We need a mobile welding fume extractor for small fabrication shops: a cabinet on wheels, with a hood on an arm that the welder pulls to the arc. These shops weld in a different corner every day and have no ducting, so the cleaned air goes back into the room. We expect to sell 800 a year. It has to draw 1,000 m³/h at the hood with clean filters, take out at least 99% of the fume, and run from an ordinary 230 V, 16 A socket. The welder needs to throttle the air at the hood, so it doesn't strip the shielding gas, and a warning when the filter is full.

The hood must reach 2 m from the middle of the unit, stay where it's left, and move with one hand at 60 N or less. The unit has to pass a 750 mm gap between benches with its wheels swung any way, weigh no more than 110 kg, and stay upright on a 10° slope with the arm folded. People will shove it along with 200 N. It usually stands with its back to a wall, so filters come out at the front. They must be stock EN 15805 sizes that any supplier carries. Guards round the fan go to ISO 13857.

We're a sheet-metal shop with only two welders, so their hours are scarce. We can pay for a few small moulds, but not for press tools for big panels. Aim for a works cost of about €1,200.

# The design

## What the brief sets

- 1,000 m³/h is 0.278 m³/s.
- The arm's worst case is full reach, with its weight and a 60 N hand on the grip.
- The 750 mm gap limits the castors' swing as well as the cabinet.
- Welders' hours go first to the fan and arm. The shell's panels must be joined without them.

## Air path: filter first, fan last

| Choice | Taken | Loses, and why |
|---|---|---|
| Fan position | After the filters | Before them, dust reaches the impeller and every leaky seam blows fume into the room |
| Hose bore | 160 mm: 13.8 m/s | 125 mm: 22.6 m/s and 2.7 times the velocity pressure. 200 mm: a fatter hose to bend and carry |
| Main filter | 592 x 490 header, long side fore and aft | Turned across, the cabinet grows from 525 to 627 mm. With the castors moved out to suit, the brake pedals span 749 mm |
| Arm structure | Links inside the hose | Outside links snag on work and catch spatter. A 40 x 25 link fills only 5% of the bore |
| Shell | Riveted trays and panels | A welded shell uses the scarce hours and needs dressing |

Fume enters through the top and passes a spark mesh, a prefilter and a rigid E12 pocket filter. With 14.5 m² of paper, the air crosses it at 0.278 / 14.5 = 0.019 m/s. The fan sits below, and clean air leaves by 224 louvres in the sides. Each opens about 2.2 cm², so there are about 500 cm² against the hose's 201 cm².

The cabinet's width follows from the filter: 490 + 2 x 2.5 play + 2 x 15 front lips = 525 mm.

## Fan and guards

A 340 mm impeller at 2,800 rpm has a tip speed of 49.8 m/s. The ideal ceiling ρu² is 3.0 kPa; a 300 mm wheel has only 2.3 kPa. I expect about half the ceiling in use. The motor is a standard 1.1 kW IEC 80 flange type. At an assumed 0.7 for efficiency times power factor it draws 6.8 A, below its 8 A trip. It hangs under the fan, low in the cabinet, which helps on slopes.

The scroll is one rolled strip whose gap to the impeller grows from 12 to 96 mm in three quarter turns. Fixed guards close both openings:

- 6 mm outlet slots stand 11.8 mm from the impeller; ISO 13857 asks 10.
- 7 mm inlet slots stand 24 mm from it; the standard asks 20.

The door therefore needs no interlock.

## Making the hood stay put

The pivots stand 1,120 and 1,211 mm apart. With the shoulder and the elbow both at their 60° stops, the wrist reaches 30 + 1,120 sin 60° + 1,211 sin 120° = 2,049 mm from the swivel.

I estimate the arm's weight moment there at 97 N m. Friction alone could hold it, but raising the hood would take 2 x 97 / 2.02 = 96 N, which fails the 60 N target. So a tension spring carries most of it: 865 N at a 90 mm lever is 78 N m, which leaves 19 N m, and about 24 N m at middle reach.

The shoulder slips at about 30 N m: two faces x 0.26 assumed friction x 1,650 N x 35 mm mean radius. A 400 N gas spring relieves the elbow, which slips at 25 N m. Wrist and hood slip at 10 and 3.5 N m. Three disc springs in series on each cheek keep the clamping force up as the linings wear. A stop bolt ends each joint's swing.

The arm turns on a steel spigot with a foot ring, caught under a moulded flange. A channel under the top spreads the tipping moment toward the sides. What full reach and a 60 N hand ask of the moulded flange, and of the arm's rivets and welds, is still to be calculated.

At the hood, a disc on a cross spindle throttles the air through a quarter turn. A silicone washer holds its setting.

## Filters out at the front

The door swings on three hinges and is drawn shut by two toggle latches. Behind it the filters lie stacked on a shelf. Four screws in the top press two bars on the stack through springs, with about 600 N in all, and squeeze the filter's seal from 6 to 4.2 mm. Sixteen turns back on each screw free the stack.

The door is a hollow box that holds the electrics. A dual pressure switch across the filters drives the full-filter and low-air warnings. The control panel unscrews as the service hatch.

## Pieces, materials and processes

A press tool at an assumed €20,000 would add €25 to each unit in the first year. The large panels therefore come from laser, punch and brake. Moulds go only to small parts.

| Pieces | Material | Process and what it asks |
|---|---|---|
| Sides | DC01, 1.5 mm | Turret punch with one louvre tool, brake; louvres clear of bends |
| Trays, rear, door | DC01, 1 to 2 mm; door skin and caps aluminium 5052, 1.5 mm | Laser, brake; door corners rolled at 90 mm radius |
| Scroll | DC01, 1.5 mm | Laser, roll, weld |
| Impeller | DC01 and S235 | Laser-cut plates, rolled blades, spun shroud, turned hub; tabs locate the blades for welding |
| Inlet cone; hood | DC01; aluminium 1050 | Spinning; rounded profiles |
| Swivel flange, handle elbows | PA6-GF30 | Moulding; draft and even walls |
| Links, joint tongues | Aluminium 6061-T6 | Sawn tube, profiles cut from plate |
| Shoulder cheeks, spigot | S235, zinc plated | Laser, saw, weld |
| Joint linings | Phenolic laminate | Cut from sheet |
| Hose sleeves | EPDM | Moulding; thin, even wall |

Motor, filters, hose, gas spring, castors, latches, hinges, switchgear and fasteners are bought. One elbow mould serves both ends of the handle, and two identical pieces make the wrist.

## Order of assembly

1. Rivet the bare shell with 44 rivets, seal its seams and powder-coat it whole.
2. Fit castors and foam. Slide the complete fan in on two ledges and draw it up with four screws.
3. Fit the handle and the door gasket.
4. Build the arm, tension its spring and set each joint's slip before the hose covers them. Bolt the arm to the top.
5. Fit the clamp bars and filters, then hang and wire the door.
6. Test earth, insulation, current, flow and warnings.

## Check against the brief

| Target | Verdict |
|---|---|
| 1,000 m³/h | To be tested; estimated 1,015 to 1,070, so little margin |
| 99% of fume | To be tested on the whole unit; E12 paper is rated 99.5% |
| 230 V, 16 A | Running current estimated at 6.8 A; starting to be tested |
| Reach 2 m | Met: 2,049 mm from the swivel. That stands 45 mm behind the middle of cabinet and door, so 2,004 mm remain straight ahead |
| Stays where left | To be tested, with little margin at the shoulder. If that swung to 85°, the tucked upper link would hang 50° past plumb, where I estimate that its weight (36 N m when level) and the gas spring open the elbow with 36 x sin 50° + 2 = 30 N m, above its 25 N m slip. The shoulder stops at 60°, so the link hangs at most 60 + 145 - 180 = 25° past plumb: 36 x sin 25° + 2 = 17 N m. There the tension spring outpulls the arm, whose lower link carries 76 N m when level, by 78 - (76 x sin 60° - 36 x sin 25°) = 27 N m, just below the shoulder's 30 N m slip. Both joints' hold is to be checked again once slip is reset |
| 60 N or less | Missed in part: estimated 27 to 70 N at middle reach. Led straight along a nearly stretched arm, the hood would take 130 to 190 N, so the elbow stops at 60°. For each radian that the elbow turns there, the shoulder turns 0.53 and the hood moves 0.58 m, so their friction alone still asks (30 x 0.53 + 25) / 0.58 = 70 N. Springs and slip must be matched again until 60 N will do |
| Throttle at the hood | Met: quarter-turn damper, whose 149 mm disc closes 90% of the 157 mm neck |
| Full-filter warning | Fitted; its set point is to be tested |
| 750 mm gap | Met as drawn: 647 mm with the brake pedals swung out. To be checked again with the castors' new places, since 51 mm more a side would fill the gap |
| 110 kg | To be weighed; estimated 107 kg as drawn. Guards, fan ledges, clamp bars and the arm's springs cost about 5 kg, and I keep them. A steel door skin and caps would bring it to 113 kg; in aluminium they save 0.80 m² x 1.5 mm x (7.85 - 2.70) = 6 kg. That leaves 3 kg for the castors' cross-members |
| 10° slope, arm folded | To be tested; estimated 15°. With the arm right out it tips at about 8°, and 60 N down on the grip may tip it on the level. The castors must stand further out all round, on cross-members below the base and door, by a distance to be worked out for that load within the 750 mm gap |
| 200 N shove | The tube holds: 200 x 392 / 4 = 19.6 N m, 25 MPa, where 6063-T6 yields at about 170 MPa. The stress in its moulded elbows has yet to be worked out. Missed in part: with the front wheels blocked, about 180 N tips the unit. Setting the front castors 60 mm forward adds 107 x 9.81 x 0.06 / 1.10 = 57 N |
| Stock filters, out at the front | Met: all three have the standard 592 x 490 face, and pass 490 mm wide through a 495 mm opening |
| ISO 13857 | Met at both guards |
| 800 a year | No large tools. Not shown for the two welders: the welding time in each unit, times 800, must be set against their hours |
| €1,200 | Not costed; served by sheet parts without press tools, shared pieces, a riveted shell and a standard motor. Suppliers' prices and shop hours must be added up before release |

## The arm outreaches its wheels

The model that follows still has the old castor places, arm springs and joint slip. All three hold up release.

design.py (build123d, millimetres) builds the pieces and their assembly, and ends with product, the parts list, where each made piece names the folder of its shop programs. Its other words: bodies: what moves as one, the first standing still; joins: how the copies of a body hold; joints: a tree, each at 0 in the pose drawn; stops: copies that meet at the end of a range; loops: pins that close a linkage; followers: pushed along until they touch; springs: their two ends; cables: drawn only; order: each copy with the way it comes from, and how far; show: about six seconds of the product at work; slings: cloth or cord fast to two bodies; in_place: wound, tied or threaded where it sits; yearly: how many are made in a year; spec: the ratings, loads, sizes and flows of such a product. Part 1 of 3:

FILE: design.py
"""Mobile welding fume extractor: a riveted cabinet with fan and filters, and a self-supporting hose arm."""

import math

from build123d import *


# Cabinet: x across, y from its front face, z from the floor
width, depth, floor, roof = 525, 620, 128, 1043
skin, plate = 1.5, 2  # panels and trays, bent at a radius of one thickness
side_lip, tray_lip = 15, 25
shelf_z, bulkhead_z = 882, 560
inner_x = width / 2 - skin
rivet_hole, rivet_inset = 5.2, 12
rivet_ys = [depth / 2 + 188 * (k - 1.5) for k in range(4)]
rivet_zs = [roof - rivet_inset, shelf_z - rivet_inset, bulkhead_z - rivet_inset, floor + rivet_inset]
rear_rivet_xs = [-215, 0, 215]
louvre_l, louvre_w, louvre_h = 70, 12, 5
louvre_pitch, louvre_count, louvre_z = (83, 23), (7, 16), 336.5
roof_screws = [(x, y) for x in (-237.5, 237.5) for y in (35, 497)]
m6_hole, m8_hole, clinch_hole = 6.6, 9, {4: 5.4, 6: 8.7}
gland_hole, cord_entry, earth_point = 16.2, (-228, 200), (120, 50)
foam_size = (400, 370, 20)
gasket_w, gasket_t, gasket_gap = 12, 5, 3.5  # soft EPDM foam, 15 kPa at a third of squeeze, like the filter pad
opening = width - 2 * side_lip
lip_l, bead = opening - 1, 3
dab_h = tray_lip + bead
gasket_zs = [floor + 15, bulkhead_z - 15, roof - 15]
gasket_length = gasket_zs[2] - gasket_zs[0] + gasket_w

# Castors: top plate 95 x 65 with holes at 75 x 45
wheel_d, trail, castor_holes = 100, 26, (45, 75)
castor_spots = [(x, y) for y in (52, 556) for x in (-226, 226)]
castor_turns = [0, 55, 96, 96]

# Push handle
handle_x, handle_y, handle_h, handle_d, handle_wall = 230, 594, 60, 28, 1.5
elbow_w, elbow_reach, elbow_wall, elbow_radius, throat = 36, 50, 3, 26, 10
cap_w, cap_z, cap_rise = 18, 32, 0.5
insert_d, insert_l, handle_pin, pin_reach = 9.6, 12.7, (4, 30), 34
handle_length = 2 * (handle_x - elbow_w / 2) - 1

# Door
door_front, door_radius, door_bottom = -132, 90, 130
liner_t, door_lip = 1, 35
liner_y = -gasket_gap - liner_t
liner_screws = [(x, 190 + 270 * k) for x in (-238, 238) for k in range(4)]
hinge_y, hinge_size, hinge_t, hinge_holes = -2, 50, 6.5, 15
hinge_zs = [592 + 393 * k for k in (-1, 0, 1)]
latch_zs, latch_ys, latch_pivot, keeper_ys = [rivet_zs[3], rivet_zs[0]], [52, 70], (9, 86), [-34, -22]
door_glands, door_earth = [(150, 400), (190, 400)], (210, 340)
tube_ports, switch_spot, switch_holes = [(0, 1002), (0, 660)], (-170, 740), 100
rail_z, rail_length, rail_holes = 820, 180, 150  # behind the control panel, which is its service hatch
main_switch_y, main_switch_size = -25, (22, 45, 38)
rib_zs, rib_l, rib_w, rib_h, rib_foot = [gasket_zs[1], shelf_z + 15], 450, 30, 20, 15
skin_earth, panel_earth, earth_stud_d = (-25, 620), (-80, -80), 5

# Control panel, about its middle
panel_size, panel_t, panel_z, panel_window = 240, 2, 877, 200
panel_screws = [(a * u, b * v) for u, v in ((72, 108), (108, 72)) for a in (-1, 1) for b in (-1, 1)]
display_spot, display_window, display_glass = (-37.5, 63), (89, 38), (76, 25)
keypad_spot, keypad_size, key_pitch = (-36.5, 24), (60, 26), 36
lamp_spots = [(18, 84 - 11.5 * k) for k in range(3)]
board_spot, board_size, board_t, spacer_h = (53, 50), (80, 90), 1.6, 10
board_holes = [(x, y) for x in (-26, 35) for y in (-40, 40)]
board_plugs = dict(supply=(-14, -35), coil=(-3, -35), switch=(22, -35), display=(-10, 35), keypad=(-27, -26))
display_holes = [(x, y) for x in (-46.5, 46.5) for y in (-27.5, 27.5)]  # 20 x 4 character module
stud_spots = [(s[0] + x, s[1] + y) for s, holes in ((display_spot, display_holes), (board_spot, board_holes)) for x, y in holes]

# Filters: header 592 x 490 x 25 to EN 15805
filter_w, filter_l, filter_y, header_rim = 490, 592, 6, 22.5
header_h, filter_h, prefilter_h, mesh_h = 25, 292, 48, 25
seal_w, seal_t, filter_seal = 12, 6, 4.2  # the header's foam, free and squeezed
seat_w, guide_lip, guide_play, guide_h = 19, 12, 2.5, 97
stack_h = filter_seal + header_h + prefilter_h + mesh_h
pad_size, pad_z = (opening, 36, 15), shelf_z + 8
# Pressure bars: 90 N at each front screw and 220 at each rear one squeeze the seal evenly, on a stack up to 3 mm high or low
bar_l, bar_w, bar_h, bar_z = 560, 19, 44, shelf_z + stack_h
clamp_l, clamp_turns, clinch_h = 50, 16, 4
bar_lift = roof - plate - clinch_h - bar_z - bar_h
clamp_spring_d, clamp_wires, clamp_coils, clamp_free, clamp_fitted = 13, (1.8, 2.2), 7, 35, 27

# Fan, z from the motor's flange: IEC 80 B5, shaft 19 x 40, key 6, spigot 130, bolt circle 165
fan_spot, motor_plate_t, scroll_h = (-25, 300), 4, 116
motor_z = bulkhead_z - 2 * plate - scroll_h - motor_plate_t
scroll_corners = [(-182, 10), (-182, -210), (238, -210), (238, 266), (-150, 266)]
scroll_radii = [193, 221, 249]
# Guards to ISO 13857: a slot of 6 stands 10 or more from the impeller, one of 8 stands 20
grille_l, grille_slot, grille_pitch, grille_count = 254, (52, 6), (8, 55), (31, 2)
inlet_guard_d, inlet_field, inlet_slot, inlet_pitch, inlet_count, inlet_web = 260, 226, 7, 9, 24, 4
fan_plate_spot, fan_plate_size = (0, 328), (470, 515)
fan_screws = [(x, fan_plate_spot[1] + y) for x in (-215, 215) for y in (-237, 237)]
fan_drop, ledge_l, ledge_y, ledge_play, ledge_lips = 30, 560, 320, 2, (18, 12)
shaft_d, shaft_l, key_w, keyway_top, motor_spigot, motor_circle = 19, 40, 6, 12.3, 130, 165
hub_d, hub_seat, hub_shoulder, hub_l, hub_nose = 50, 40, 16, 41, (28, 2)
impeller_d, backplate_t, blade_h, blade_count = 340, 3, 55, 8
blade_root, blade_inlet, blade_radius, blade_sweep, blade_flat = 112, 22, 160, 25, 20
blade_tab, blade_peg, peg_hole, tab_play = 10, 4, 4.6, 0.2
shroud_z = hub_shoulder + backplate_t + blade_h
shroud_h, cone_h = 26, 30
shroud_profile = [(94.8, 0), (98, 0), (98, shroud_h), (impeller_d / 2, shroud_h)], [3, 12]
cone_profile = [(85.8, 0), (89, 0), (89, cone_h), (140, cone_h)], [3, 24]
cone_hole = 230

# Arm: in its own plane, X along a link and Y toward the fold
swivel_y, swivel_turn = 290, 8
duct_d, collar_d, collar_h, flange_d, flange_h, flange_circle = 160, 169, 62, 238, 11.5, 214
inlet_d, ring_d, ring_t, slide_t, spigot_wall, spigot_top = 148, 190, 5, 2, 2, 122
limiter_d = 10
spigot_l = spigot_top - slide_t - ring_t
stiffener_size, stiffener_t = (450, 280), 3
link_w, link_h, link_wall, tongue_t, disc_t = 25, 40, 2, 20, 2.5
cheek_t, bracket_t, cheek_w, cheek_l, tube_start, tang_l = 4, 5, 32, 150, 75, 165
tang_rivets, tang_hole, plug_h = [95, 145], 6.1, 35
shoulder_z, shoulder_y, lower_l, upper_l, wrist_l, hood_drop = 250, 30, 1120, 1211, 80, 30
lean, elbow_bend = -3, 120
wrist_bend = 180 - lean - elbow_bend
# Friction joints: the lining's outside and bore, pivot bolt, radius of the stop bolt, first and last angle, and a disc spring's outside,
# bore, thickness and height as set. These clamp with 1.65, 1.65, 1 and 0.35 kN, so that the joints slip at 30, 25, 10 and 3.5 N m
shoulder = dict(disc=90, bore=46, bolt=12, stop=36, first=-5, last=60, spring=(34, 12.3, 1.5, 2.1))
elbow = dict(shoulder, disc=80, bore=36, stop=31, first=60, last=145)
wrist = dict(disc=55, bore=22, bolt=8, stop=19, first=-10, last=100, spring=(20, 8.2, 1, 1.25))
yaw = dict(wrist, first=-55, last=55, spring=(20, 8.2, 0.6, 0.95))
stop_d, stop_l, in_series = 8, 40, 3  # three disc springs on each cheek give about 2 mm of travel against wear
# By pivot bolt: its length and its thread's; the washer
pivot_bolts, pivot_washers = {12: (80, 30), 8: (55, 22)}, {12: (37, 13, 3), 8: (24, 8.4, 2)}
# The shoulder's spring pulls 425 to 865 N, and leaves the friction 19 N m at full reach; it is hooked on slack and drawn up by a nut
spring_anchor, spring_eye, anchor_d, bush_d, horn_w = (78, -46), (862, -40), 8, 12, 24
spring_d, spring_wire, spring_coils, spring_free = 30, 5.5, 122, 714
clevis_w, clevis_slot, clevis_l, tension_rod, seat_x, lug_l, lug_h = 16, 16, 32, 150, 925, 50, 14
# The elbow's gas spring gives up to 22 N m, and leaves the friction 11 N m at full reach
strut_crank, strut_angle, strut_foot, ear_w = 50, 140, (245, -32), 26
strut_d, strut_rod, strut_stroke, strut_open, strut_eye = 18, 8, 100, 285, (18, 10.1, 12)
strut_bush, strut_collar, sunk_head = (10, 6, 16), (13, 3), 13.5

# Hood, z from the top of its neck toward the brim
hood_t, neck_l, cone_d, cone_l, brim_d, brim_lip = 1.5, 158, 271, 41, 360, 7
neck_r = duct_d / 2 - hood_t
hood_profile = [(neck_r - 3.2, 0), (neck_r, 0), (neck_r, neck_l), (cone_d / 2, neck_l + cone_l), (brim_d / 2 - hood_t, neck_l + cone_l + 1),
                (brim_d / 2 - hood_t, neck_l + cone_l + brim_lip)], [3, 8, 8, 3]
spindle_z, spindle_d, spindle_ends, knob_seat = 82, 8, (-100, 94, 108), 6
washer_size, washer_dot = (40, spindle_d + 0.4, 2), (3, (0, -14))
spindle_plain, spindle_edge, spindle_flat, knob_pin = 81, 0.8, 2.5, 101
damper_d, damper_screws, damper_stop_x, damper_stop_l = 149, [-40, 40], -68, 30
grip_z, grip_holes = 99, 94
guard_drop = 10

# Hose and its sleeves
hose_wall, hose_rib, rib_pitch, cuff_l = 1, 4, (12, 17), 34
hose_l = 3200  # pulled right out; it is gathered on the links, and its folds pay out round the outside of each bend
hose_start, clip_z, clip_w, clip_t = 78, 34, 12, 0.8
sleeve_l, sleeve_t, base_sleeve_z, hood_sleeve_z, hood_blister = 74, 1.5, 54, 44, 35
hose_bends = [((310, 0), 1200), ((1516, -96), 145), ((1007, 622), 900)]
hose_last_bend, hose_marks = (772, 105), [0, 300, 1120, 1480, 2300]

DOWN = (Align.CENTER, Align.CENTER, Align.MAX)
UP = (Align.CENTER, Align.CENTER, Align.MIN)


def polar(radius, angle):
    return radius * math.cos(math.radians(angle)), radius * math.sin(math.radians(angle))


def sheet_section(corners, radius, thickness, side=Side.LEFT):
    """The section of a sheet that lies on one side of a line with round corners."""
    with BuildSketch() as section:
        with BuildLine():
            FilletPolyline(*corners, radius=radius)
            offset(amount=thickness, side=side)
        make_face()
    return section.sketch


def drill(plane, spots, d, deep=10):
    """Holes through the sheet that lies at this plane, in the part being built."""
    with Locations(plane), Locations(*spots):
        Cylinder(d / 2, 2 * deep, mode=Mode.SUBTRACT)


def level(z):
    return Plane.XY.offset(z)


def across(x):
    """The plane of a side wall: y and z."""
    return Plane.YZ.offset(x)


def facing(y):
    """The plane of a front or rear wall: x and z, looking forward."""
    return Plane.XZ.offset(-y)


def spun(profile, thickness):
    """A shell spun over a mandrel of this profile."""
    with BuildPart() as shell:
        with BuildSketch(Plane.XZ):
            add(sheet_section(*profile, thickness, Side.RIGHT))
        revolve(axis=Axis.Z)
    return shell.part


def ring(outer, bore, thickness):
    with BuildPart() as part:
        Cylinder(outer / 2, thickness, align=UP)
        Hole(bore / 2)
    return part.part


def block(length, breadth, height):
    with BuildPart() as part:
        Box(length, breadth, height, align=UP)
    return part.part


# Cabinet

def louvre():
    with BuildPart() as form:
        with BuildSketch(Plane.XZ):
            Trapezoid(louvre_l, louvre_h, 45, align=(Align.CENTER, Align.MIN))
        extrude(amount=louvre_w / 2, both=True)
        with BuildSketch(Plane.YZ):
            Polygon((-louvre_w / 2, 0), (louvre_w / 2, 0), (-louvre_w / 2, louvre_h), align=None)
        extrude(amount=louvre_l / 2, both=True, mode=Mode.INTERSECT)
    return form.part


def side_holes(hand):
    """Diameters and places (y, z) of the holes in the right (1) or left (-1) side."""
    rivets = [(y, z) for y in rivet_ys for z in rivet_zs]
    if hand < 0:
        return {rivet_hole: rivets + [(y, z) for y in latch_ys for z in latch_zs]}
    return {rivet_hole: rivets, clinch_hole[6]: [(hinge_y + hinge_holes, z + k * hinge_holes) for z in hinge_zs for k in (-1, 1)]}


def side(hand):
    x, lip = hand * width / 2, hand * opening / 2
    outside = Plane((x, depth / 2, louvre_z), x_dir=(0, hand, 0), z_dir=(hand, 0, 0))
    with BuildPart() as panel:
        with BuildSketch(Plane.XY.offset(floor)):
            add(sheet_section([(lip, 0), (x, 0), (x, depth), (lip, depth)], 2 * skin, skin, Side.LEFT if hand > 0 else Side.RIGHT))
        extrude(amount=roof - floor, dir=(0, 0, 1))
        for d, spots in side_holes(hand).items():
            drill(across(x), spots, d)
        for sunk, mode in ((0, Mode.ADD), (skin, Mode.SUBTRACT)):
            with Locations(outside.offset(-sunk)), GridLocations(*louvre_pitch, *louvre_count):
                add(louvre(), mode=mode)
    return panel.part


def make_right_side():
    return side(1)


def make_left_side():
    return side(-1)


def tray(way, front=True):
    """A tray with its face at z = 0, whose lips point up (1) or down (-1) and are riveted to the walls."""
    lip, rivet_z, hand = way * tray_lip, way * rivet_inset, Side.LEFT if way > 0 else Side.RIGHT
    with BuildPart() as part:
        with BuildSketch(facing(2 * plate)):
            add(sheet_section([(-inner_x, lip), (-inner_x, 0), (inner_x, 0), (inner_x, lip)], 2 * plate, plate, hand))
        extrude(amount=depth - 4 * plate, dir=(0, 1, 0))
        with BuildSketch(Plane.YZ):
            add(sheet_section(([(0, lip), (0, 0)] if front else [(2 * plate, 0)]) + [(depth, 0), (depth, lip)], 2 * plate, plate, hand))
        extrude(amount=lip_l / 2, both=True)
        for x in (-inner_x, inner_x):
            drill(across(x), [(y, rivet_z) for y in rivet_ys], rivet_hole)
        drill(facing(depth), [(x, rivet_z) for x in rear_rivet_xs], rivet_hole)
    return part.part


flange_bolts = [polar(flange_circle / 2, 45 * k) for k in range(8)]
castor_bolts = [(x + a * castor_holes[0] / 2, y + b * castor_holes[1] / 2) for x, y in castor_spots for a in (-1, 1) for b in (-1, 1)]


def make_top():
    with BuildPart() as top:
        add(tray(-1))
        drill(Plane.XY, [(0, swivel_y)], inlet_d)
        drill(Plane.XY, [(x, swivel_y + y) for x, y in flange_bolts] + [(-handle_x, handle_y), (handle_x, handle_y)], m8_hole)
        drill(Plane.XY, roof_screws, clinch_hole[6])
        drill(across(-inner_x), [(y, -rivet_inset) for y in latch_ys], rivet_hole)
    return top.part


def make_stiffener():
    """A channel under the top that leads the arm's moment to the sides"""
    half = stiffener_size[1] / 2
    with BuildPart() as channel:
        with BuildSketch(Plane.YZ):
            add(sheet_section([(-half, -tray_lip), (-half, 0), (half, 0), (half, -tray_lip)], 7, stiffener_t, Side.RIGHT))
        extrude(amount=stiffener_size[0] / 2, both=True)
        Hole(inlet_d / 2)
        drill(Plane.XY, flange_bolts, m8_hole)
    return channel.part


def make_shelf():
    """The seat of the main filter, open to the front"""
    with BuildPart() as shelf:
        add(tray(-1, front=False))
        with BuildSketch():
            RectangleRounded(filter_w - 2 * seat_w, 2 * (filter_y + filter_l - seat_w), 3)
            Rectangle(opening, 2 * filter_y)  # flush with the header, so that the door's pad seals on both
        extrude(amount=-plate, mode=Mode.SUBTRACT)
    return shelf.part


def filter_guide(length):
    with BuildPart() as angle:
        with BuildSketch(Plane.XZ):
            add(sheet_section([(skin, 0), (skin, guide_h - skin), (guide_lip, guide_h - skin)], skin, skin))
        extrude(amount=length / 2, both=True)
    return angle.part


def make_filter_rail():
    return filter_guide(filter_l)


def make_filter_stop():
    return filter_guide(filter_w - 2 * seat_w)


def make_pressure_bar():
    """Lies on the filters' frames, either way round. The nuts on two screws press it down through springs, or lift it by its upper flange"""
    half = bar_w / 2
    with BuildPart() as bar:
        with BuildSketch(Plane.XZ):
            add(sheet_section([(-half, 0), (half, 0), (half, bar_h), (-half, bar_h)], 2 * skin, skin))
        extrude(amount=bar_l / 2, both=True)
        drill(level(bar_h), [(0, k * (y - filter_y - filter_l / 2)) for x, y in roof_screws if x > 0 for k in (-1, 1)], m6_hole, bar_h)
    return bar.part


def clamp_spring(wire):
    return ring(clamp_spring_d, clamp_spring_d - 2 * wire, clamp_fitted)


def make_front_clamp_spring():
    return clamp_spring(clamp_wires[0])


def make_rear_clamp_spring():
    return clamp_spring(clamp_wires[1])


def make_bulkhead():
    with BuildPart() as bulkhead:
        add(tray(-1))
        drill(Plane.XY, [fan_spot], cone_hole)
        drill(Plane.XY, fan_screws, m6_hole)
    return bulkhead.part


def make_fan_ledge():
    """The fan slides in on two of these, and its four screws draw it up over the inlet cone"""
    drop = plate + fan_drop
    with BuildPart() as ledge:
        with BuildSketch(Plane.XZ):
            add(sheet_section([(ledge_lips[0], 0), (0, 0), (0, -drop), (-ledge_lips[1], -drop)], [2 * plate, plate], plate))
        extrude(amount=ledge_l / 2, both=True)
    return ledge.part


def make_base():
    with BuildPart() as base:
        add(tray(1))
        drill(Plane.XY, castor_bolts, m8_hole)
        drill(Plane.XY, [earth_point], m6_hole)
        drill(across(-inner_x), [(y, rivet_inset) for y in latch_ys], rivet_hole)
    return base.part


def make_rear_panel():
    """Lies on the outside of the lips, so that suction draws its seams shut"""
    with BuildPart() as panel:
        with BuildSketch(), Locations((0, (floor + roof) / 2)):
            RectangleRounded(width - 4 * skin, roof - floor, 2)
        extrude(amount=skin)
        drill(Plane.XY, [(x, z) for x in rear_rivet_xs for z in rivet_zs], rivet_hole)
        drill(Plane.XY, [cord_entry], gland_hole)
    return panel.part


def make_lining():
    return block(*foam_size)


def make_corner_sealant():
    """Fills the notch between two lips of a tray"""
    return block(inner_x - lip_l / 2, 2 * plate - skin, dab_h)


def seam_sealant(length):
    return block(bead, length, bead)  # a bead along the edge of a lip of the shelf


def make_upright_gasket():
    return block(gasket_w, gasket_length, gasket_t)


def make_cross_gasket():
    return block(opening, gasket_w, gasket_t)


def handle_moulding():
    """Hollow, with a socket for the tube and a boss for the bolt's insert."""
    half, top, under = elbow_w / 2, handle_h + elbow_w / 2, handle_h - handle_d / 2 - elbow_wall
    with BuildPart() as room:
        with BuildSketch():
            RectangleRounded(elbow_w - 2 * elbow_wall, elbow_w - 2 * elbow_wall, 3.5)
        extrude(amount=top, taper=0.6)
        with BuildSketch(Plane.XZ) as vault:
            Rectangle(elbow_w - 2 * elbow_wall, top - elbow_wall, align=(Align.CENTER, Align.MIN))
            fillet(vault.vertices().group_by(Axis.Y)[-1].sort_by(Axis.X)[-1], elbow_radius - elbow_wall)
        extrude(amount=half, both=True, mode=Mode.INTERSECT)
        with BuildSketch(Plane.XZ):
            Polygon((insert_d / 2, 0), (8, 0), (8.7, top), (insert_d / 2 - 0.7, top), align=None)
        revolve(axis=Axis.Z, mode=Mode.SUBTRACT)
    with BuildPart() as part:
        with BuildSketch(Plane.XZ) as outline:
            with Locations((0, top)):
                Rectangle(elbow_w, top + 5, align=(Align.CENTER, Align.MAX))
            fillet(outline.vertices().group_by(Axis.Y)[-1].sort_by(Axis.X)[-1], elbow_radius)
        extrude(amount=half, both=True, taper=1)
        split(bisect_by=Plane.XY)
        fillet([e for e in part.edges() if abs(abs(e.center().Y) - half) < 0.01 and e.center().Z > 1 and e.center().X > 1 - half], 7)
        with BuildSketch(across(-elbow_reach)), Locations((0, handle_h)):
            Circle(handle_d / 2 + elbow_wall)
        extrude(amount=elbow_reach - half + 2)
        with BuildSketch(Plane.XZ) as cap:  # the cap over the bend is moulded in one with it
            with Locations((half + cap_rise, cap_z)):
                Rectangle(elbow_radius + 2, top + cap_rise - cap_z, align=(Align.MAX, Align.MIN))
            fillet(cap.vertices().group_by(Axis.Y)[-1].sort_by(Axis.X)[-1], elbow_radius + cap_rise)
        extrude(amount=cap_w / 2, both=True, taper=1)
        with BuildSketch(Plane.XZ), Locations((-half - throat, under - throat)):
            Rectangle(throat + 2, throat + 2.5, align=(Align.MIN, Align.MIN))
            Circle(throat + 0.3, mode=Mode.SUBTRACT)
        extrude(amount=elbow_wall / 2, both=True, taper=1)
        add(room.part, mode=Mode.SUBTRACT)
        with BuildSketch(across(-half)), Locations((0, handle_h)):
            Circle(handle_d / 2 + 0.05)
        extrude(amount=half - elbow_reach, taper=-0.5, mode=Mode.SUBTRACT)
        Cylinder(insert_d / 2, insert_l + 2, align=UP, mode=Mode.SUBTRACT)
    return part.part


def make_handle_elbow():
    with BuildPart() as part:
        add(handle_moulding())
        drill(level(handle_h - handle_d / 2), [(-pin_reach, 0)], handle_pin[0])
    return part.part


handle_pin_zs = [handle_length / 2 + k * (handle_x - pin_reach) for k in (-1, 1)]


def make_handle_tube():
    with BuildPart() as tube:
        add(ring(handle_d, handle_d - 2 * handle_wall, handle_length))
        drill(Plane.XZ, [(0, z) for z in handle_pin_zs], handle_pin[0], handle_d)
    return tube.part


# Door

def door_outline(inset):
    x = width / 2 - inset
    return [(-x, liner_y - inset), (-x, door_front + inset), (x, door_front + inset), (x, liner_y - inset)]

def make_door_skin():
    lip = width / 2 - door_lip
    with BuildPart() as door:
        with BuildSketch(Plane.XY.offset(door_bottom)):
            add(sheet_section([(-lip, liner_y), *door_outline(0), (lip, liner_y)], [2 * skin, door_radius, door_radius, 2 * skin], skin))
        extrude(amount=roof - door_bottom, dir=(0, 0, 1))
        with BuildSketch(facing(door_front)), Locations((0, panel_z)):
            RectangleRounded(panel_window, panel_window, 4)
        extrude(amount=-skin, mode=Mode.SUBTRACT)
        with BuildSketch(across(-width / 2)), Locations((main_switch_y, rail_z)):
            Rectangle(*main_switch_size[:2])
        extrude(amount=skin, mode=Mode.SUBTRACT)
        drill(facing(door_front), [(x, panel_z + z) for x, z in panel_screws], clinch_hole[4])
        drill(facing(liner_y), liner_screws, 3.3)
        drill(across(width / 2), [(hinge_y - hinge_holes, z + k * hinge_holes) for z in hinge_zs for k in (-1, 1)], clinch_hole[6])
        drill(across(-width / 2), [(y, z) for y in keeper_ys for z in latch_zs], rivet_hole)
        drill(across(-width / 2), [skin_earth], earth_stud_d)
    return door.part


def make_door_cap():
    with BuildPart() as cap:
        with BuildSketch() as outline:
            Polygon(*door_outline(skin), align=None)
            fillet(outline.vertices().group_by(Axis.Y)[0], door_radius - skin)
            split(bisect_by=facing(liner_y - 2 * skin))
        extrude(amount=-skin)
        with BuildSketch(Plane.YZ):
            add(sheet_section([(liner_y - 10, 0), (liner_y, 0), (liner_y, -20)], 2 * skin, skin, Side.RIGHT))
        extrude(amount=width / 2 - door_lip - 0.5, both=True)
    return cap.part


def make_door_liner():
    with BuildPart() as liner:
        with BuildSketch(), Locations((0, (door_bottom + roof) / 2)):
            RectangleRounded(width - 3 * skin, roof - door_bottom, 2)
        extrude(amount=liner_t)
        drill(Plane.XY, liner_screws, 5)
        drill(Plane.XY, door_glands, gland_hole)
        drill(Plane.XY, [door_earth], m6_hole)
        drill(Plane.XY, tube_ports, 10)
        drill(Plane.XY, liner_rivets, rivet_hole)
    return liner.part

liner_rivets = [spot for k in (-0.5, 0.5) for spot in ((k * rail_holes, rail_z), (switch_spot[0] + k * switch_holes, switch_spot[1]))]


def make_liner_rib():
    """Keeps the liner flat against the seals and the suction"""
    half = [(rib_w / 2, rib_h), (rib_w / 2, 0), (rib_w / 2 + rib_foot, 0)]
    with BuildPart() as rib:
        with BuildSketch(Plane.YZ):
            add(sheet_section([(-y, z) for y, z in half[::-1]] + half, [2 * liner_t, liner_t, liner_t, 2 * liner_t], liner_t))
        extrude(amount=rib_l / 2, both=True)
    return rib.part


def make_filter_pad():
    return block(*pad_size)


def make_control_panel():
    with BuildPart() as panel:
        with BuildSketch():
            RectangleRounded(panel_size, panel_size, 1.5)
            with Locations(display_spot):
                RectangleRounded(*display_window, 5, mode=Mode.SUBTRACT)
            with Locations(keypad_spot):
                SlotOverall(16, 3, mode=Mode.SUBTRACT)  # for the keypad's tail
        extrude(amount=panel_t)
        drill(Plane.XY, panel_screws, 4.5)
        drill(Plane.XY, lamp_spots + stud_spots, 3)
        drill(Plane.XY, [panel_earth], earth_stud_d)
    return panel.part


def make_control_board():
    with BuildPart() as board:
        Box(*board_size, board_t, align=UP)
        drill(Plane.XY, board_holes, 3.2)
    return board.part


# Fan

def make_scroll():
    with BuildPart() as scroll:
        with BuildSketch():
            add(sheet_section(scroll_corners, scroll_radii, skin, Side.RIGHT))
        extrude(amount=scroll_h, dir=(0, 0, 1))
    return scroll.part


def make_outlet_grille():
    """Keeps fingers from the impeller, and braces the scroll's open side"""
    with BuildPart() as grille:
        with BuildSketch():
            Rectangle(grille_l, scroll_h)
            with GridLocations(*grille_pitch, *grille_count):
                SlotOverall(*grille_slot, rotation=90, mode=Mode.SUBTRACT)
        extrude(amount=plate)
    return grille.part


def make_inlet_guard():
    """Welded over the cone, where it keeps hands and rags from the impeller's eye"""
    with BuildPart() as guard:
        with BuildSketch():
            Circle(inlet_guard_d / 2)
            for column in GridLocations(inlet_pitch, 0, inlet_count, 1).local_locations:
                x = column.position.X
                length = round(chord(inlet_field / 2, abs(x)))
                with Locations(*[(x, k * (length + inlet_web) / 2) for k in (-1, 1)]):
                    SlotOverall(length, inlet_slot, rotation=90, mode=Mode.SUBTRACT)
        extrude(amount=plate)
    return guard.part


motor_bolts = [polar(motor_circle / 2, 45 + 90 * k) for k in range(4)]


def make_motor_plate():
    with BuildPart() as part:
        with BuildSketch():
            with BuildLine():
                FilletPolyline(*scroll_corners, radius=scroll_radii)
                Line(scroll_corners[-1], scroll_corners[0])
            make_face()
            offset(amount=10)
        extrude(amount=motor_plate_t, dir=(0, 0, 1))
        Hole(motor_spigot / 2 + 0.15)
        drill(Plane.XY, motor_bolts, 11)
    return part.part


def make_fan_plate():
    with BuildPart() as part:
        with BuildSketch(), Locations(fan_plate_spot):
            RectangleRounded(*fan_plate_size, 15)
        extrude(amount=plate)
        drill(Plane.XY, [fan_spot], impeller_d + 8)
        drill(Plane.XY, fan_screws, clinch_hole[6])
    return part.part


def make_inlet_cone():
    return spun(cone_profile, skin)


blade_leg = blade_flat + blade_radius * math.tan(math.radians(blade_sweep / 2))
blades_at = [at * Rot(0, 0, blade_inlet - 90) for at in PolarLocations(blade_root, blade_count)]
tabs_at = [Pos(blade_flat / 2, -plate / 2), Pos(blade_leg, 0) * Rot(0, 0, -blade_sweep) * Pos(blade_leg - blade_flat / 2, -plate / 2)]
peg_spots = [(spot.X, -spot.Y) for spot in [(at * tabs_at[1]).position for at in blades_at]]


def make_shroud():
    with BuildPart() as shroud:
        add(spun(shroud_profile, skin))
        drill(level(shroud_h), peg_spots, peg_hole)
    return shroud.part


def make_backplate():
    with BuildPart() as disc:
        add(ring(impeller_d, hub_seat + tab_play, backplate_t))
        with Locations(*[at * tab for at in blades_at for tab in tabs_at]):
            Box(blade_tab + tab_play, plate + tab_play, backplate_t, align=UP, mode=Mode.SUBTRACT)
    return disc.part


def make_blade():
    """Two tabs set it in the backplate, and a peg centres the shroud"""
    with BuildPart() as blade:
        with BuildSketch():
            add(sheet_section([(0, 0), (blade_leg, 0), Vector(blade_leg, 0) + polar(blade_leg, -blade_sweep)], blade_radius, plate, Side.RIGHT))
        extrude(amount=blade_h, dir=(0, 0, 1))
        with Locations(*tabs_at):
            Box(blade_tab, plate, backplate_t, align=DOWN)
        with Locations(tabs_at[1] * Pos(0, 0, blade_h)):
            Box(blade_peg, plate, skin, align=UP)
    return blade.part


def make_hub():
    """Only its nose bears on the shaft's shoulder; the collar runs clear of the motor"""
    with BuildPart() as hub:
        with Locations((0, 0, hub_nose[1])):
            Cylinder(hub_d / 2, hub_shoulder - hub_nose[1], align=UP)
            Cylinder(hub_seat / 2, hub_l - hub_nose[1], align=UP)
        Cylinder(hub_nose[0] / 2, hub_nose[1], align=UP)
        Hole(shaft_d / 2)
        ends = hub.edges().filter_by(GeomType.CIRCLE).group_by(Axis.Z)
        chamfer(ends[0] + ends[-1] + [ends[1].sort_by(SortBy.RADIUS)[-1]], 0.5)
        Box(keyway_top, key_w, hub_l, align=(Align.MIN, Align.CENTER, Align.MIN), mode=Mode.SUBTRACT)
    return hub.part


# Arm

def make_swivel_flange():
    wall, recess, slope = 3, slide_t + ring_t + 0.5, math.tan(math.radians(1))
    rim, bore, pocket = flange_d / 2, duct_d / 2 + 0.8, ring_d / 2 + 1
    with BuildPart() as flange:
        with BuildSketch(Plane.XZ) as section:
            Polygon((rim, 0), (rim - flange_h * slope, flange_h), (collar_d / 2 + 0.5, flange_h), (collar_d / 2, collar_h), (bore, collar_h),
                    (bore + 0.5, recess), (pocket, recess), (pocket + 0.2, 0), align=None)
            fillet(section.vertices().filter_by_position(Axis.Y, flange_h - 0.1, flange_h + 0.1), 2)
        revolve(axis=Axis.Z)
        with BuildSketch():  # pockets between the bolts
            Circle(rim - wall)
            Circle(pocket + wall, mode=Mode.SUBTRACT)
            with PolarLocations(flange_circle / 2, 8):
                Rectangle(30, 5, mode=Mode.SUBTRACT)
                Circle(limiter_d / 2 + 2.2, mode=Mode.SUBTRACT)
        extrude(amount=recess, taper=1, mode=Mode.SUBTRACT)
        with Locations(*flange_bolts):
            Cone(limiter_d / 2 + 0.25, limiter_d / 2 + 0.05, flange_h, align=UP, mode=Mode.SUBTRACT)
        with BuildPart(mode=Mode.PRIVATE) as rib:
            with BuildSketch(Plane.XZ):
                Polygon((bore + 2, flange_h), (pocket + 5, flange_h), (bore + 2, flange_h + 34), align=None)
            extrude(amount=2, both=True)
            with BuildSketch(Plane.XY.offset(flange_h)):
                Rectangle(flange_d, 3)
            extrude(amount=34, taper=0.7, mode=Mode.INTERSECT)
        with PolarLocations(0, 8, 22.5):
            add(rib.part)
    return flange.part


def make_slide_ring():
    return ring(ring_d + 1.4, inlet_d, slide_t)


def make_spigot_ring():
    return ring(ring_d, inlet_d, ring_t)


def make_spigot():
    return ring(duct_d, duct_d - 2 * spigot_wall, spigot_l)


def stop_spot(joint):
    """Where the stop bolt stands in the cheeks: opposite the middle of the link's swing."""
    return polar(joint["stop"], 180 + (joint["first"] + joint["last"]) / 2)


def joint_holes(joint, sides=(1,)):
    x, y = stop_spot(joint)
    drill(Plane.XY, [(0, 0)], joint["bolt"] + 0.3)
    drill(Plane.XY, [(x, side * y) for side in sides], stop_d + 0.3)


def chord(radius, off):
    return math.sqrt(radius**2 - off**2)


def make_shoulder_cheek():
    """Spans the spigot. The pivot stands toward the fold, so that the spring's anchor stays inside the bent hose.
    The horn stands upright behind the disc, clear of the spring's coils when the arm is right down"""
    half, head = chord(duct_d / 2 - spigot_wall, link_w / 2 + bracket_t), shoulder["disc"] / 2
    foot, waist = slide_t + ring_t - shoulder_z, spigot_top - shoulder_z - 8
    rear, front = -half - shoulder_y, half - shoulder_y
    with BuildPart() as cheek:
        with BuildSketch() as outline:
            Polygon((foot, rear), (waist, rear), (0, 5 - head), (0, head - 5), (waist, front), (foot, front), align=None)
            Circle(head)
            SlotCenterPoint((0, spring_anchor[1]), spring_anchor, horn_w)
            fillet(outline.vertices().sort_by_distance((head, -head / 2, 0))[0], bracket_t)
            with Locations((foot, -shoulder_y)):
                Circle(half - 22, mode=Mode.SUBTRACT)
        extrude(amount=bracket_t)
        joint_holes(shoulder)
        drill(Plane.XY, [spring_anchor], anchor_d + 0.3)
    return cheek.part


def cheek(joint, length, breadth, thickness):
    """Lies on the side of a link, which runs toward -X"""
    with BuildPart() as part:
        with BuildSketch() as outline:
            Circle(joint["disc"] / 2)
            Rectangle(length, breadth, align=(Align.MAX, Align.CENTER))
            fillet(outline.vertices().filter_by(lambda v: abs(abs(v.Y) - breadth / 2) < 0.01), 6)
        extrude(amount=thickness)
    return part.part


crank_spot = polar(strut_crank, strut_angle)


def sunk_hole(spot):
    """For a countersunk M6 screw from below, in the part being built."""
    with Locations(Pos(*spot) * Rot(180, 0, 0)):
        CounterSinkHole(m6_hole / 2, sunk_head / 2, counter_sink_angle=90)


def make_elbow_cheek():
    """Riveted, since a weld would soften the link where it is bent most. One cheek's ear carries the gas spring, and the other's lets the key through."""
    with BuildPart() as part:
        add(cheek(elbow, tang_l, link_h, bracket_t))
        with BuildSketch():
            SlotCenterPoint(Vector(crank_spot) / 2, crank_spot, ear_w)
        extrude(amount=bracket_t)
        joint_holes(elbow)
        sunk_hole(crank_spot)
        drill(Plane.XY, [(-x, 0) for x in tang_rivets], tang_hole)
    return part.part


def make_wrist_cheek():
    with BuildPart() as part:
        add(cheek(wrist, cheek_l, cheek_w, cheek_t))
        joint_holes(wrist, (1, -1))  # either way up
    return part.part


def make_hood_cheek():
    """Spans the hood's neck, arched over the damper"""
    half, head = chord(neck_r, link_w / 2 + cheek_t), yaw["disc"] / 2
    edge = [(0, head - 3), (hood_drop - 8, half - 10), (hood_drop + 7, half - 10), (hood_drop + 7, half), (hood_drop + 42, half)]
    with BuildPart() as part:
        with BuildSketch():
            Polygon(*[(x, -y) for x, y in edge], *edge[::-1], align=None)
            Circle(head)
            with Locations((hood_drop + spindle_z, 0)):
                Circle(damper_d / 2 + 3, mode=Mode.SUBTRACT)
        extrude(amount=cheek_t)
        drill(Plane.XY, [(0, 0)], yaw["bolt"] + 0.3)
        drill(Plane.XY, [(yaw["stop"], 0)], stop_d + 0.3)
    return part.part


def tongue(joint, length, breadth):
    """The turning half of a joint. The stop bolt runs in the notch of its head"""
    swing = (joint["last"] - joint["first"]) / 2 + math.degrees(math.asin(stop_d / 2 / joint["stop"]))
    with BuildPart() as part:
        with BuildSketch():
            Circle(joint["disc"] / 2)
            Polygon((0, 0), *[polar(joint["disc"], 180 + k * swing) for k in (-1, 0, 1)], align=None, mode=Mode.SUBTRACT)
            Circle(joint["stop"] - stop_d / 2 - 0.6)
            with Locations((joint["stop"] / 2, 0)):
                Rectangle(length - joint["stop"] / 2, breadth, align=(Align.MIN, Align.CENTER))
        extrude(amount=tongue_t / 2, both=True)
        Hole(joint["bolt"] / 2 + 0.1)
    return part.part


def link_tongue(joint):
    with BuildPart() as part:
        add(tongue(joint, tang_l, link_h - 2 * link_wall - 0.6))
        drill(Plane.XY, [(x, 0) for x in tang_rivets], tang_hole, tongue_t)
    return part.part


def make_shoulder_tongue():
    return link_tongue(shoulder)


def make_elbow_tongue():
    return link_tongue(elbow)


def make_wrist_tongue():
    """Two of these, halved into each other at right angles, make the wrist"""
    with BuildPart() as part:
        add(tongue(wrist, wrist_l / 2 + 7, 42))
        with Locations((wrist_l / 2, 0)):
            Box(20, tongue_t + 0.4, tongue_t, align=(Align.MIN, Align.CENTER, Align.CENTER), mode=Mode.SUBTRACT)
    return part.part


def link(length, rivets):
    with BuildPart() as tube:
        with BuildSketch(across(tube_start)):
            Rectangle(link_h, link_w)
            Rectangle(link_h - 2 * link_wall, link_w - 2 * link_wall, mode=Mode.SUBTRACT)
        extrude(amount=length - 2 * tube_start)
        drill(Plane.XY, [(x, 0) for x in rivets], tang_hole, link_w)
    return tube.part


lower_rivets = tang_rivets + [lower_l - x for x in tang_rivets]


def make_lower_link():
    return link(lower_l, lower_rivets)


def make_upper_link():
    return link(upper_l, tang_rivets)


def make_link_plug():
    """Fills the tube under the elbow cheeks' rivets"""
    with BuildPart() as plug:
        with Locations((tube_start, 0)):
            Box(tang_l - tube_start, plug_h, tongue_t, align=(Align.MIN, Align.CENTER, Align.CENTER))
        drill(Plane.XY, [(x, 0) for x in tang_rivets], tang_hole, tongue_t)
    return plug.part


def make_spring_lug():
    """Welded to the side of the lower link; the spring's seat bears on its end"""
    reach = -spring_eye[1]
    with BuildPart() as lug:
        with BuildSketch() as outline:
            Polygon((0, -lug_h), (0, reach), (-lug_l, reach), (-lug_l, reach - link_h / 2), (-lug_h, -lug_h), align=None)
            fillet(outline.vertices().filter_by(lambda v: v.X < 0), 6)
        extrude(amount=cheek_t)
    return lug.part


def make_spring_seat():
    with BuildPart() as seat:
        with BuildSketch(), Locations((-lug_h, 0)):
            RectangleRounded(lug_h - spring_eye[1] - link_h / 2, link_w + 4 * cheek_t, 2, align=(Align.MIN, Align.CENTER))
        extrude(amount=bracket_t)
        Hole(m8_hole / 2)
    return seat.part


def make_strut_lug():
    """Welded to the side of the upper link"""
    reach = -strut_foot[1]
    with BuildPart() as lug:
        with BuildSketch() as outline:
            Polygon((-lug_h, -lug_h), (lug_h, -lug_h), (lug_l - lug_h, reach), (lug_h - lug_l, reach), align=None)
            fillet(outline.vertices(), 6)
        extrude(amount=bracket_t)
        sunk_hole((0, 0))
    return lug.part


def friction_disc(joint):
    """A lining, bonded to a cheek and keyed by the stop bolt. It is a ring, so that it grips far from the pivot"""
    with BuildPart() as disc:
        add(ring(joint["disc"], joint["bore"], disc_t))
        drill(Plane.XY, [(joint["stop"], 0)], stop_d + 0.3)
    return disc.part


def make_shoulder_disc():
    return friction_disc(shoulder)


def make_elbow_disc():
    return friction_disc(elbow)


def make_wrist_disc():
    return friction_disc(wrist)


spring_run = (Rot(0, 0, lean) * Pos(*spring_eye)).position - Vector(spring_anchor)
hook_reach = (bush_d + spring_wire) / 2
spring_l = hook_reach + spring_run.length + (anchor_d + spring_wire) / 2


def make_spring():
    """Hooked over a bush and over the clevis's bolt; the open hooks are drawn as eyes"""
    coil = spring_d - spring_wire
    with BuildPart() as spring:
        with Locations((0, 0, spring_l / 2)):
            Cylinder(spring_d / 2, spring_l - 2 * coil + spring_wire)
            Hole(spring_d / 2 - spring_wire)
        with BuildSketch(Plane.XZ), Locations((0, coil / 2), (0, spring_l - coil / 2)):
            Circle(spring_d / 2)
            Circle(spring_d / 2 - spring_wire, mode=Mode.SUBTRACT)
        extrude(amount=spring_wire / 2, both=True)
        Box(spring_d, spring_d, spring_l, align=UP, mode=Mode.INTERSECT)
    return spring.part


def make_hood():
    with BuildPart() as hood:
        add(spun(hood_profile, hood_t))
        drill(Plane.YZ, [(0, spindle_z)], spindle_d + 0.2, duct_d)
        drill(facing(neck_r), [(0, grip_z + k * grip_holes / 2) for k in (-1, 1)], m6_hole, 3)
    return hood.part


def make_guard():
    tip = neck_r + guard_drop * (cone_d / 2 - neck_r) / cone_l
    with BuildPart() as guard:
        with BuildSketch():
            for r in (64, 32):
                Circle(r + 2)
                Circle(r - 2, mode=Mode.SUBTRACT)
            with PolarLocations(0, 2, 45, 180):
                Rectangle(2 * tip + 2, 5)
            Circle(tip, mode=Mode.INTERSECT)
        extrude(amount=plate)
    return guard.part


def make_damper_disc():
    with BuildPart() as disc:
        Cylinder(damper_d / 2, hood_t, align=UP)
        drill(Plane.XY, [(x, 0) for x in damper_screws], 4.5)
    return disc.part


def make_damper_stop():
    """Stands edge-on in the neck; the disc lands on one edge when open and on the other when shut"""
    with BuildPart() as stop:
        with BuildSketch():
            with Locations((-spindle_flat, -spindle_flat)):
                Rectangle(chord(neck_r, damper_stop_x) + spindle_flat, damper_stop_l, align=(Align.MIN, Align.MIN))
            Rectangle(spindle_d + 3, spindle_d + 3, mode=Mode.SUBTRACT)
        extrude(amount=plate)
    return stop.part


def make_spindle():
    """M8 at both ends, a seat for the knob, and a flat for the disc."""
    start, step, end = spindle_ends
    with BuildPart() as spindle:
        with BuildSketch(across(start)):
            Circle(spindle_d / 2)
        extrude(amount=step - start)
        with BuildSketch(across(step)):
            Circle(knob_seat / 2)
        extrude(amount=end - step)
        chamfer(spindle.edges().filter_by(GeomType.CIRCLE).filter_by(lambda e: e.radius > knob_seat / 2 + 0.1 or e.center().X > step + 1), spindle_edge)
        with Locations((0, 0, spindle_flat)):
            Box(damper_d + 1, spindle_d, spindle_d, align=UP, mode=Mode.SUBTRACT)
        drill(Plane.XY, [(x, 0) for x in damper_screws], 4)
        drill(Plane.XY, [(knob_pin, 0)], 2)
    return spindle.part


def make_friction_washer():
    with BuildPart() as washer:
        add(ring(*washer_size))
        drill(Plane.XY, [washer_dot[1]], washer_dot[0])
    return washer.part


def sleeve(seat_d, slant):
    """Stretched over a hose clip: its lip lies on the seat, a blister takes the clip's screw, and its top slants with the hose."""
    seat, cuff, crest = seat_d / 2, duct_d / 2 + hose_wall, duct_d / 2 + hose_wall + hose_rib
    inside = [(seat, 0), (seat, 10), (max(seat, cuff + 1) + 1.5, 16), (cuff + 1.5, 23), (crest, 30), (crest, 39), (cuff - 0.5, 47),
              (crest + 0.6, 55), (crest - 0.6, 62), (crest + 0.3, 69), (crest + 0.3, sleeve_l)]
    with BuildPart() as part:
        for grow, mode in ((sleeve_t, Mode.ADD), (0, Mode.SUBTRACT)):
            with BuildSketch(Plane.XZ):
                with BuildLine():
                    wall = FilletPolyline(*[(r + grow, z) for r, z in inside], radius=3)
                    Polyline(wall @ 1, (0, sleeve_l), (0, 0), wall @ 0)
                make_face()
            revolve(axis=Axis.Z, mode=mode)
            with BuildSketch(across(cuff - 6)), Locations((0, clip_z)):
                RectangleRounded(30 + 2 * grow, 20 + 2 * grow, 6 + grow)
            extrude(amount=15 + grow, taper=12, mode=mode)
        if slant:
            split(bisect_by=Plane((0, 0, sleeve_l - 11), z_dir=(*polar(-math.tan(math.radians(slant)), -90 - hood_blister), 1)), keep=Keep.BOTTOM)
    return part.part


def make_base_sleeve():
    return sleeve(collar_d - 1, 0)


def make_hood_sleeve():
    return sleeve(duct_d - 1.2, 7)


# Bought parts

wrist_spot = Vector(shoulder_z, shoulder_y) + polar(lower_l, lean) + polar(upper_l, lean + elbow_bend)
neck_top = wrist_spot.X - wrist_l - hood_drop


def hose_route():
    """The hose's centre line, and its outer radius along it: ribs between two flat cuffs."""
    bends = hose_bends + [((hose_last_bend[0], wrist_spot.Y), hose_last_bend[1])]
    with BuildLine() as route:
        FilletPolyline((hose_start, 0), *[spot for spot, _ in bends], (neck_top - cuff_l, wrist_spot.Y), radius=[r for _, r in bends])
    path, root = route.wire(), duct_d / 2 + hose_wall
    stations, run = [(0, root)], base_sleeve_z + sleeve_l - hose_start
    while run < path.length - cuff_l - 2 * rib_pitch[1]:
        pitch = rib_pitch[run > hose_marks[3]]
        stations += [(run, root), (run + pitch / 2, root + hose_rib)]
        run += pitch
    return path, stations + [(run, root), (path.length - cuff_l, root), (path.length, root)]


def hose(k):
    """One hose of coated fabric on a wire helix, drawn in six lengths that go with the links and bend at the joints; the helix as rings"""
    path, stations = hose_route()
    ends = [next(s for s, r in stations if s >= mark and r == stations[0][1]) for mark in hose_marks] + [s for s, _ in stations[-2:]]
    rings = [(s / path.length, r) for s, r in stations if ends[k] <= s <= ends[k + 1]]
    planes = [Plane(path @ u, x_dir=(0, 0, 1), z_dir=path % u) for u, _ in rings]
    with BuildPart() as length:
        loft([Face(Wire.make_circle(r, plane)) for plane, (_, r) in zip(planes, rings)], ruled=True)
        with BuildSketch(Plane(path @ 0, z_dir=path % 0)):
            Circle(duct_d / 2)
        sweep(path=path, mode=Mode.SUBTRACT)
    return length.part

def make_hose_clip():
    with BuildPart() as clip:
        Cylinder(duct_d / 2 + hose_wall + clip_t, clip_w)
        with Locations((duct_d / 2 + hose_wall + 4, 0, 0)):
            Cylinder(4, 22, rotation=(90, 0, 0))
        Hole(duct_d / 2 + hose_wall - 0.2)
    return clip.part


def make_grip():
    half = grip_holes / 2
    with BuildPart() as grip:
        with BuildSketch(Plane.YZ):
            add(sheet_section([(0, -half - 7), (40, -half - 7), (40, half + 7), (0, half + 7)], 20, 14))
        extrude(amount=10.5, both=True)
        fillet(grip.edges().filter_by(lambda e: abs(e.center().X) > 10 and e.center().Y > 1), 4)
        drill(Plane.XZ, [(0, -half), (0, half)], 6, 13)
    return grip.part


def make_knob():
    with BuildPart() as knob:
        with BuildSketch(Plane.XZ):
            Polygon((-6, 2), (6, 2), (17, 7), (17, 17), (-17, 17), (-17, 7), align=None)
        extrude(amount=3, both=True)
        fillet(knob.edges(), 1.5)
        Cylinder(6.5, 18, align=UP)
        fillet(knob.edges().sort_by(Axis.Z)[-1], 2)
        Cylinder(knob_seat / 2, 15, align=UP, mode=Mode.SUBTRACT)
        drill(Plane.XZ, [(0, knob_pin - spindle_ends[1])], 2)
    return knob.part


def hinge_leaf(way):
    """A leaf of the 50 x 50 hinge toward +y (with the pin) or -y; its axis is z."""
    step = hinge_size / 5
    with BuildPart() as leaf:
        with BuildSketch(across(-hinge_t)), Locations((way * (hinge_size / 2 + hinge_t + 0.5) / 2, 0)):
            RectangleRounded(hinge_size / 2 - hinge_t - 0.5, hinge_size, 2)
        extrude(amount=hinge_t)
        with Locations(*[(0, 0, k * step) for k in ((-2, 0, 2) if way > 0 else (-1, 1))]):
            Cylinder(hinge_t, step - 0.2)
            with Locations((-hinge_t / 2, way * 5, 0)):
                Box(hinge_t, 10, step - 0.2)
        Cylinder(3 if way > 0 else 3.05, hinge_size - 0.2, mode=Mode.ADD if way > 0 else Mode.SUBTRACT)
        with Locations(Plane.YZ), Locations((way * hinge_holes, -hinge_holes), (way * hinge_holes, hinge_holes)):
            CounterSinkHole(m6_hole / 2, 6.75, counter_sink_angle=90)
    return leaf.part


def make_latch_base():
    """On the side wall: X along the wall to the rear, Z away from it."""
    with BuildPart() as base:
        with Locations((latch_pivot[1] - 16, 0)):
            Box(52, 20, skin, align=UP)
        with Locations((latch_pivot[1], -9), (latch_pivot[1], 9)):
            Box(12, 2, 14, align=UP)
        with Locations((latch_pivot[1], 0, latch_pivot[0])):
            Cylinder(2, 20, rotation=(90, 0, 0))
        drill(Plane.XY, [(y, 0) for y in latch_ys], rivet_hole)
    return base.part

def make_latch_lever():
    """The toggle lever, shut; its bail swings on a pin of its own, and is drawn in one with it"""
    rise, pivot = latch_pivot
    with BuildPart() as lever:
        with BuildSketch(Plane.XY.offset(rise - 1.5)):
            with Locations((17.5, 0)):
                RectangleRounded(65, 20, 4)
                RectangleRounded(59, 14, 1, mode=Mode.SUBTRACT)
            with Locations((pivot, 0)):
                Rectangle(pivot - 45, 15.6, align=(Align.MAX, Align.CENTER))
        extrude(amount=3)
        with Locations((pivot, 0, rise)):
            Cylinder(4.5, 15.6, rotation=(90, 0, 0))
            Cylinder(2.05, 16, rotation=(90, 0, 0), mode=Mode.SUBTRACT)
    return lever.part


def make_latch_keeper():
    with BuildPart() as keeper:
        with Locations((-25, 0)):
            Box(34, 18, plate, align=UP)
        with BuildSketch(Plane.XZ):  # the hook, with a ramp that draws the door in
            Polygon((-12, 0), (-8, 0), (-8, 17), (-9, 17), (-12, 10.5), align=None)
        extrude(amount=5.5, both=True)
        drill(Plane.XY, [(y, 0) for y in keeper_ys], rivet_hole)
    return keeper.part


axle_drop = floor - wheel_d / 2


def make_castor_plate():
    with BuildPart() as top:
        with BuildSketch():
            RectangleRounded(castor_holes[0] + 20, castor_holes[1] + 20, 8)
            with GridLocations(*castor_holes, 2, 2):
                Circle(m8_hole / 2, mode=Mode.SUBTRACT)
        extrude(amount=-3)
        Cylinder(30, 12, align=DOWN)
    return top.part


def castor_fork(brake):
    with BuildPart() as fork:
        with BuildSketch(Plane.XZ):
            Polygon((-28, -12), (-28, -24), (trail - 7, -axle_drop - 7), (trail + 10, -axle_drop), (28, -24), (28, -12), align=None)
            with Locations((trail, -axle_drop)):
                Circle(10)
        extrude(amount=22, both=True)
        with Locations((0, 0, -12)):
            Cylinder(33, 9, align=DOWN)
        with Locations((0, 0, -21)):
            Box(150, 39, 100, align=DOWN, mode=Mode.SUBTRACT)
        with BuildSketch(Plane.XZ), Locations((trail, -axle_drop)):
            RegularPolygon(7.5, 6)
        extrude(amount=28, both=True)
        with Locations((trail, 0, -axle_drop)):
            Box(20, 39, 20, mode=Mode.SUBTRACT)
            Cylinder(4, 66, rotation=(90, 0, 0))
        if brake:  # the pedal is drawn in one with the fork
            with BuildSketch(Plane.XZ):
                add(sheet_section([(26, -17), (55, -17), (75, -32), (97, -32)], 8, 2.5, Side.RIGHT))
            extrude(amount=10, both=True)
    return fork.part


def make_wheel_disc():
    with BuildPart() as disc:
        with BuildSketch(Plane.XZ):
            edge = [(4.05, 19), (9, 19), (11, 9), (24, 7), (28, 14), (31, 14)]
            Polygon(*[(r, -z) for r, z in edge], *edge[::-1], align=None)
        revolve(axis=Axis.Z)
    return disc.part


def make_tyre():
    with BuildPart() as tyre:
        with BuildSketch(Plane.XZ) as section:
            with Locations((31, 0)):
                Rectangle(wheel_d / 2 - 31, 28, align=(Align.MIN, Align.CENTER))
            fillet(section.vertices().group_by(Axis.X)[-1], 7)
            with Locations((wheel_d / 2, -4.5), (wheel_d / 2, 4.5)):
                Rectangle(2, 1.5, mode=Mode.SUBTRACT)
        revolve(axis=Axis.Z)
    return tyre.part


def make_main_filter():
    """Four V pockets under a header, over its seat at z = 0. Air passes the pleated paper of all filters, which is drawn solid"""
    body_w, body_l = filter_w - 2 * header_rim, filter_l - 2 * header_rim
    top, pitch = filter_seal + header_h, body_l / 4
    with BuildPart() as pack:
        with Locations((0, 0, filter_seal)):
            Box(filter_w, filter_l, header_h, align=UP)
        for grow, mode in ((0, Mode.ADD), (-25, Mode.SUBTRACT)):
            with BuildSketch(Plane.YZ), GridLocations(pitch, 0, 4, 1):
                mouth, tip, low = pitch / 2 - 1 + grow, 28 + grow, top - filter_h - grow / 2
                Polygon((-tip, low), (tip, low), (mouth, 0), (mouth, top), (-mouth, top), (-mouth, 0), align=None)
            extrude(amount=body_w / 2 + grow / 5, both=True, mode=mode)
    return pack.part


def make_filter_seal():
    with BuildPart() as seal:
        with BuildSketch(level(filter_seal)):
            Rectangle(filter_w, filter_l)
            offset(amount=-seal_w, mode=Mode.SUBTRACT)
        extrude(amount=-seal_t)
    return seal.part


def panel_filter(height):
    with BuildPart() as panel:
        Box(filter_w, filter_l, height, align=UP)
        with Locations((0, 0, 0), (0, 0, height)):
            Box(filter_w - 30, filter_l - 30, 4, mode=Mode.SUBTRACT)
    return panel.part


def make_motor():
    with BuildPart() as motor:
        Cylinder(100, 10, align=DOWN)
        Cylinder(motor_spigot / 2, 3.5, align=UP)
        Cylinder(58, 40, align=DOWN)
        Cylinder(50, 7, mode=Mode.SUBTRACT)  # the end shield lies behind the plane of the flange and of the shaft's shoulder
        with Locations((0, 0, -40)):
            Cylinder(68, 200, align=DOWN)
            with PolarLocations(70, 20):
                Box(16, 3, 130, align=DOWN)
        with Locations((0, 0, -170)):
            Cylinder(78, 70, align=DOWN)
        with Locations((0, -95, -45)):
            Box(110, 60, 100, align=DOWN)  # terminals and run capacitor
        drill(Plane.XY, motor_bolts, 12, 10)
        Cylinder(12.6, 20, align=DOWN, mode=Mode.SUBTRACT)
    return motor.part


key_l, key_floor = 32, shaft_d / 2 - 3.5


def make_key():
    with BuildPart() as key:
        with BuildSketch(across(key_floor)), Locations((0, shaft_l / 2)):
            SlotOverall(key_l, key_w, rotation=90)
        extrude(amount=key_w)
    return key.part


def make_motor_shaft():
    with BuildPart() as shaft:
        Cylinder(12.5, 20, align=DOWN)
        Cylinder(shaft_d / 2, shaft_l, align=UP)
        add(make_key(), mode=Mode.SUBTRACT)
        drill(Plane.XY.offset(shaft_l), [(0, 0)], 6, 16)
    return shaft.part


def make_display():
    """Seen from the front; the face of its frame lies on z = 0."""
    with BuildPart() as module:
        Box(97, 40, spacer_h, align=DOWN)
        Box(*display_glass, 2, align=DOWN, mode=Mode.SUBTRACT)
        with Locations((0, 0, -spacer_h)):
            Box(98, 60, board_t, align=DOWN)
            with Locations((-15, 18)):
                Box(42, 19, 10, align=DOWN)
        drill(Plane.XY.offset(-spacer_h), display_holes, 3.2, 2)
    return module.part


def make_keypad():
    with BuildPart() as pad:
        with BuildSketch():
            RectangleRounded(*keypad_size, 4)
        extrude(amount=0.8)
        with GridLocations(key_pitch, 0, 2, 1):
            Cylinder(10, 1.8, align=UP)
        chamfer(pad.edges().group_by(Axis.Z)[-1], 0.8)
    return pad.part


def make_light_pipe():
    with BuildPart() as pipe:
        Cylinder(1.54, panel_t + spacer_h - 1.5, align=DOWN)
        Cone(2, 1.2, 1, align=UP)
    return pipe.part


def make_din_rail():
    """Top-hat rail 35 x 7.5 to EN 60715."""
    with BuildPart() as rail:
        with BuildSketch(Plane.YZ):
            Polygon((13.5, 0), (13.5, 6.5), (17.5, 6.5), (17.5, 7.5), (12.5, 7.5), (12.5, 1), (0, 1), (0, 0), align=None)
            mirror(about=Plane.YZ)
        extrude(amount=rail_length / 2, both=True)
        drill(Plane.XY, [(-rail_holes / 2, 0), (rail_holes / 2, 0)], rivet_hole)
    return rail.part


def din_module(breadth):
    """A modular unit to DIN 43880 that clips on the rail."""
    with BuildPart() as unit:
        with Locations((0, 0, 4)):
            Box(breadth, 86, 42, align=UP)
            Box(breadth, 45, 62, align=UP)
        Box(breadth, 33.8, 7.5, align=UP, mode=Mode.SUBTRACT)
        with Locations((0, 0, 6.5)):
            Box(breadth, 35, 1, align=UP, mode=Mode.SUBTRACT)
    return unit.part
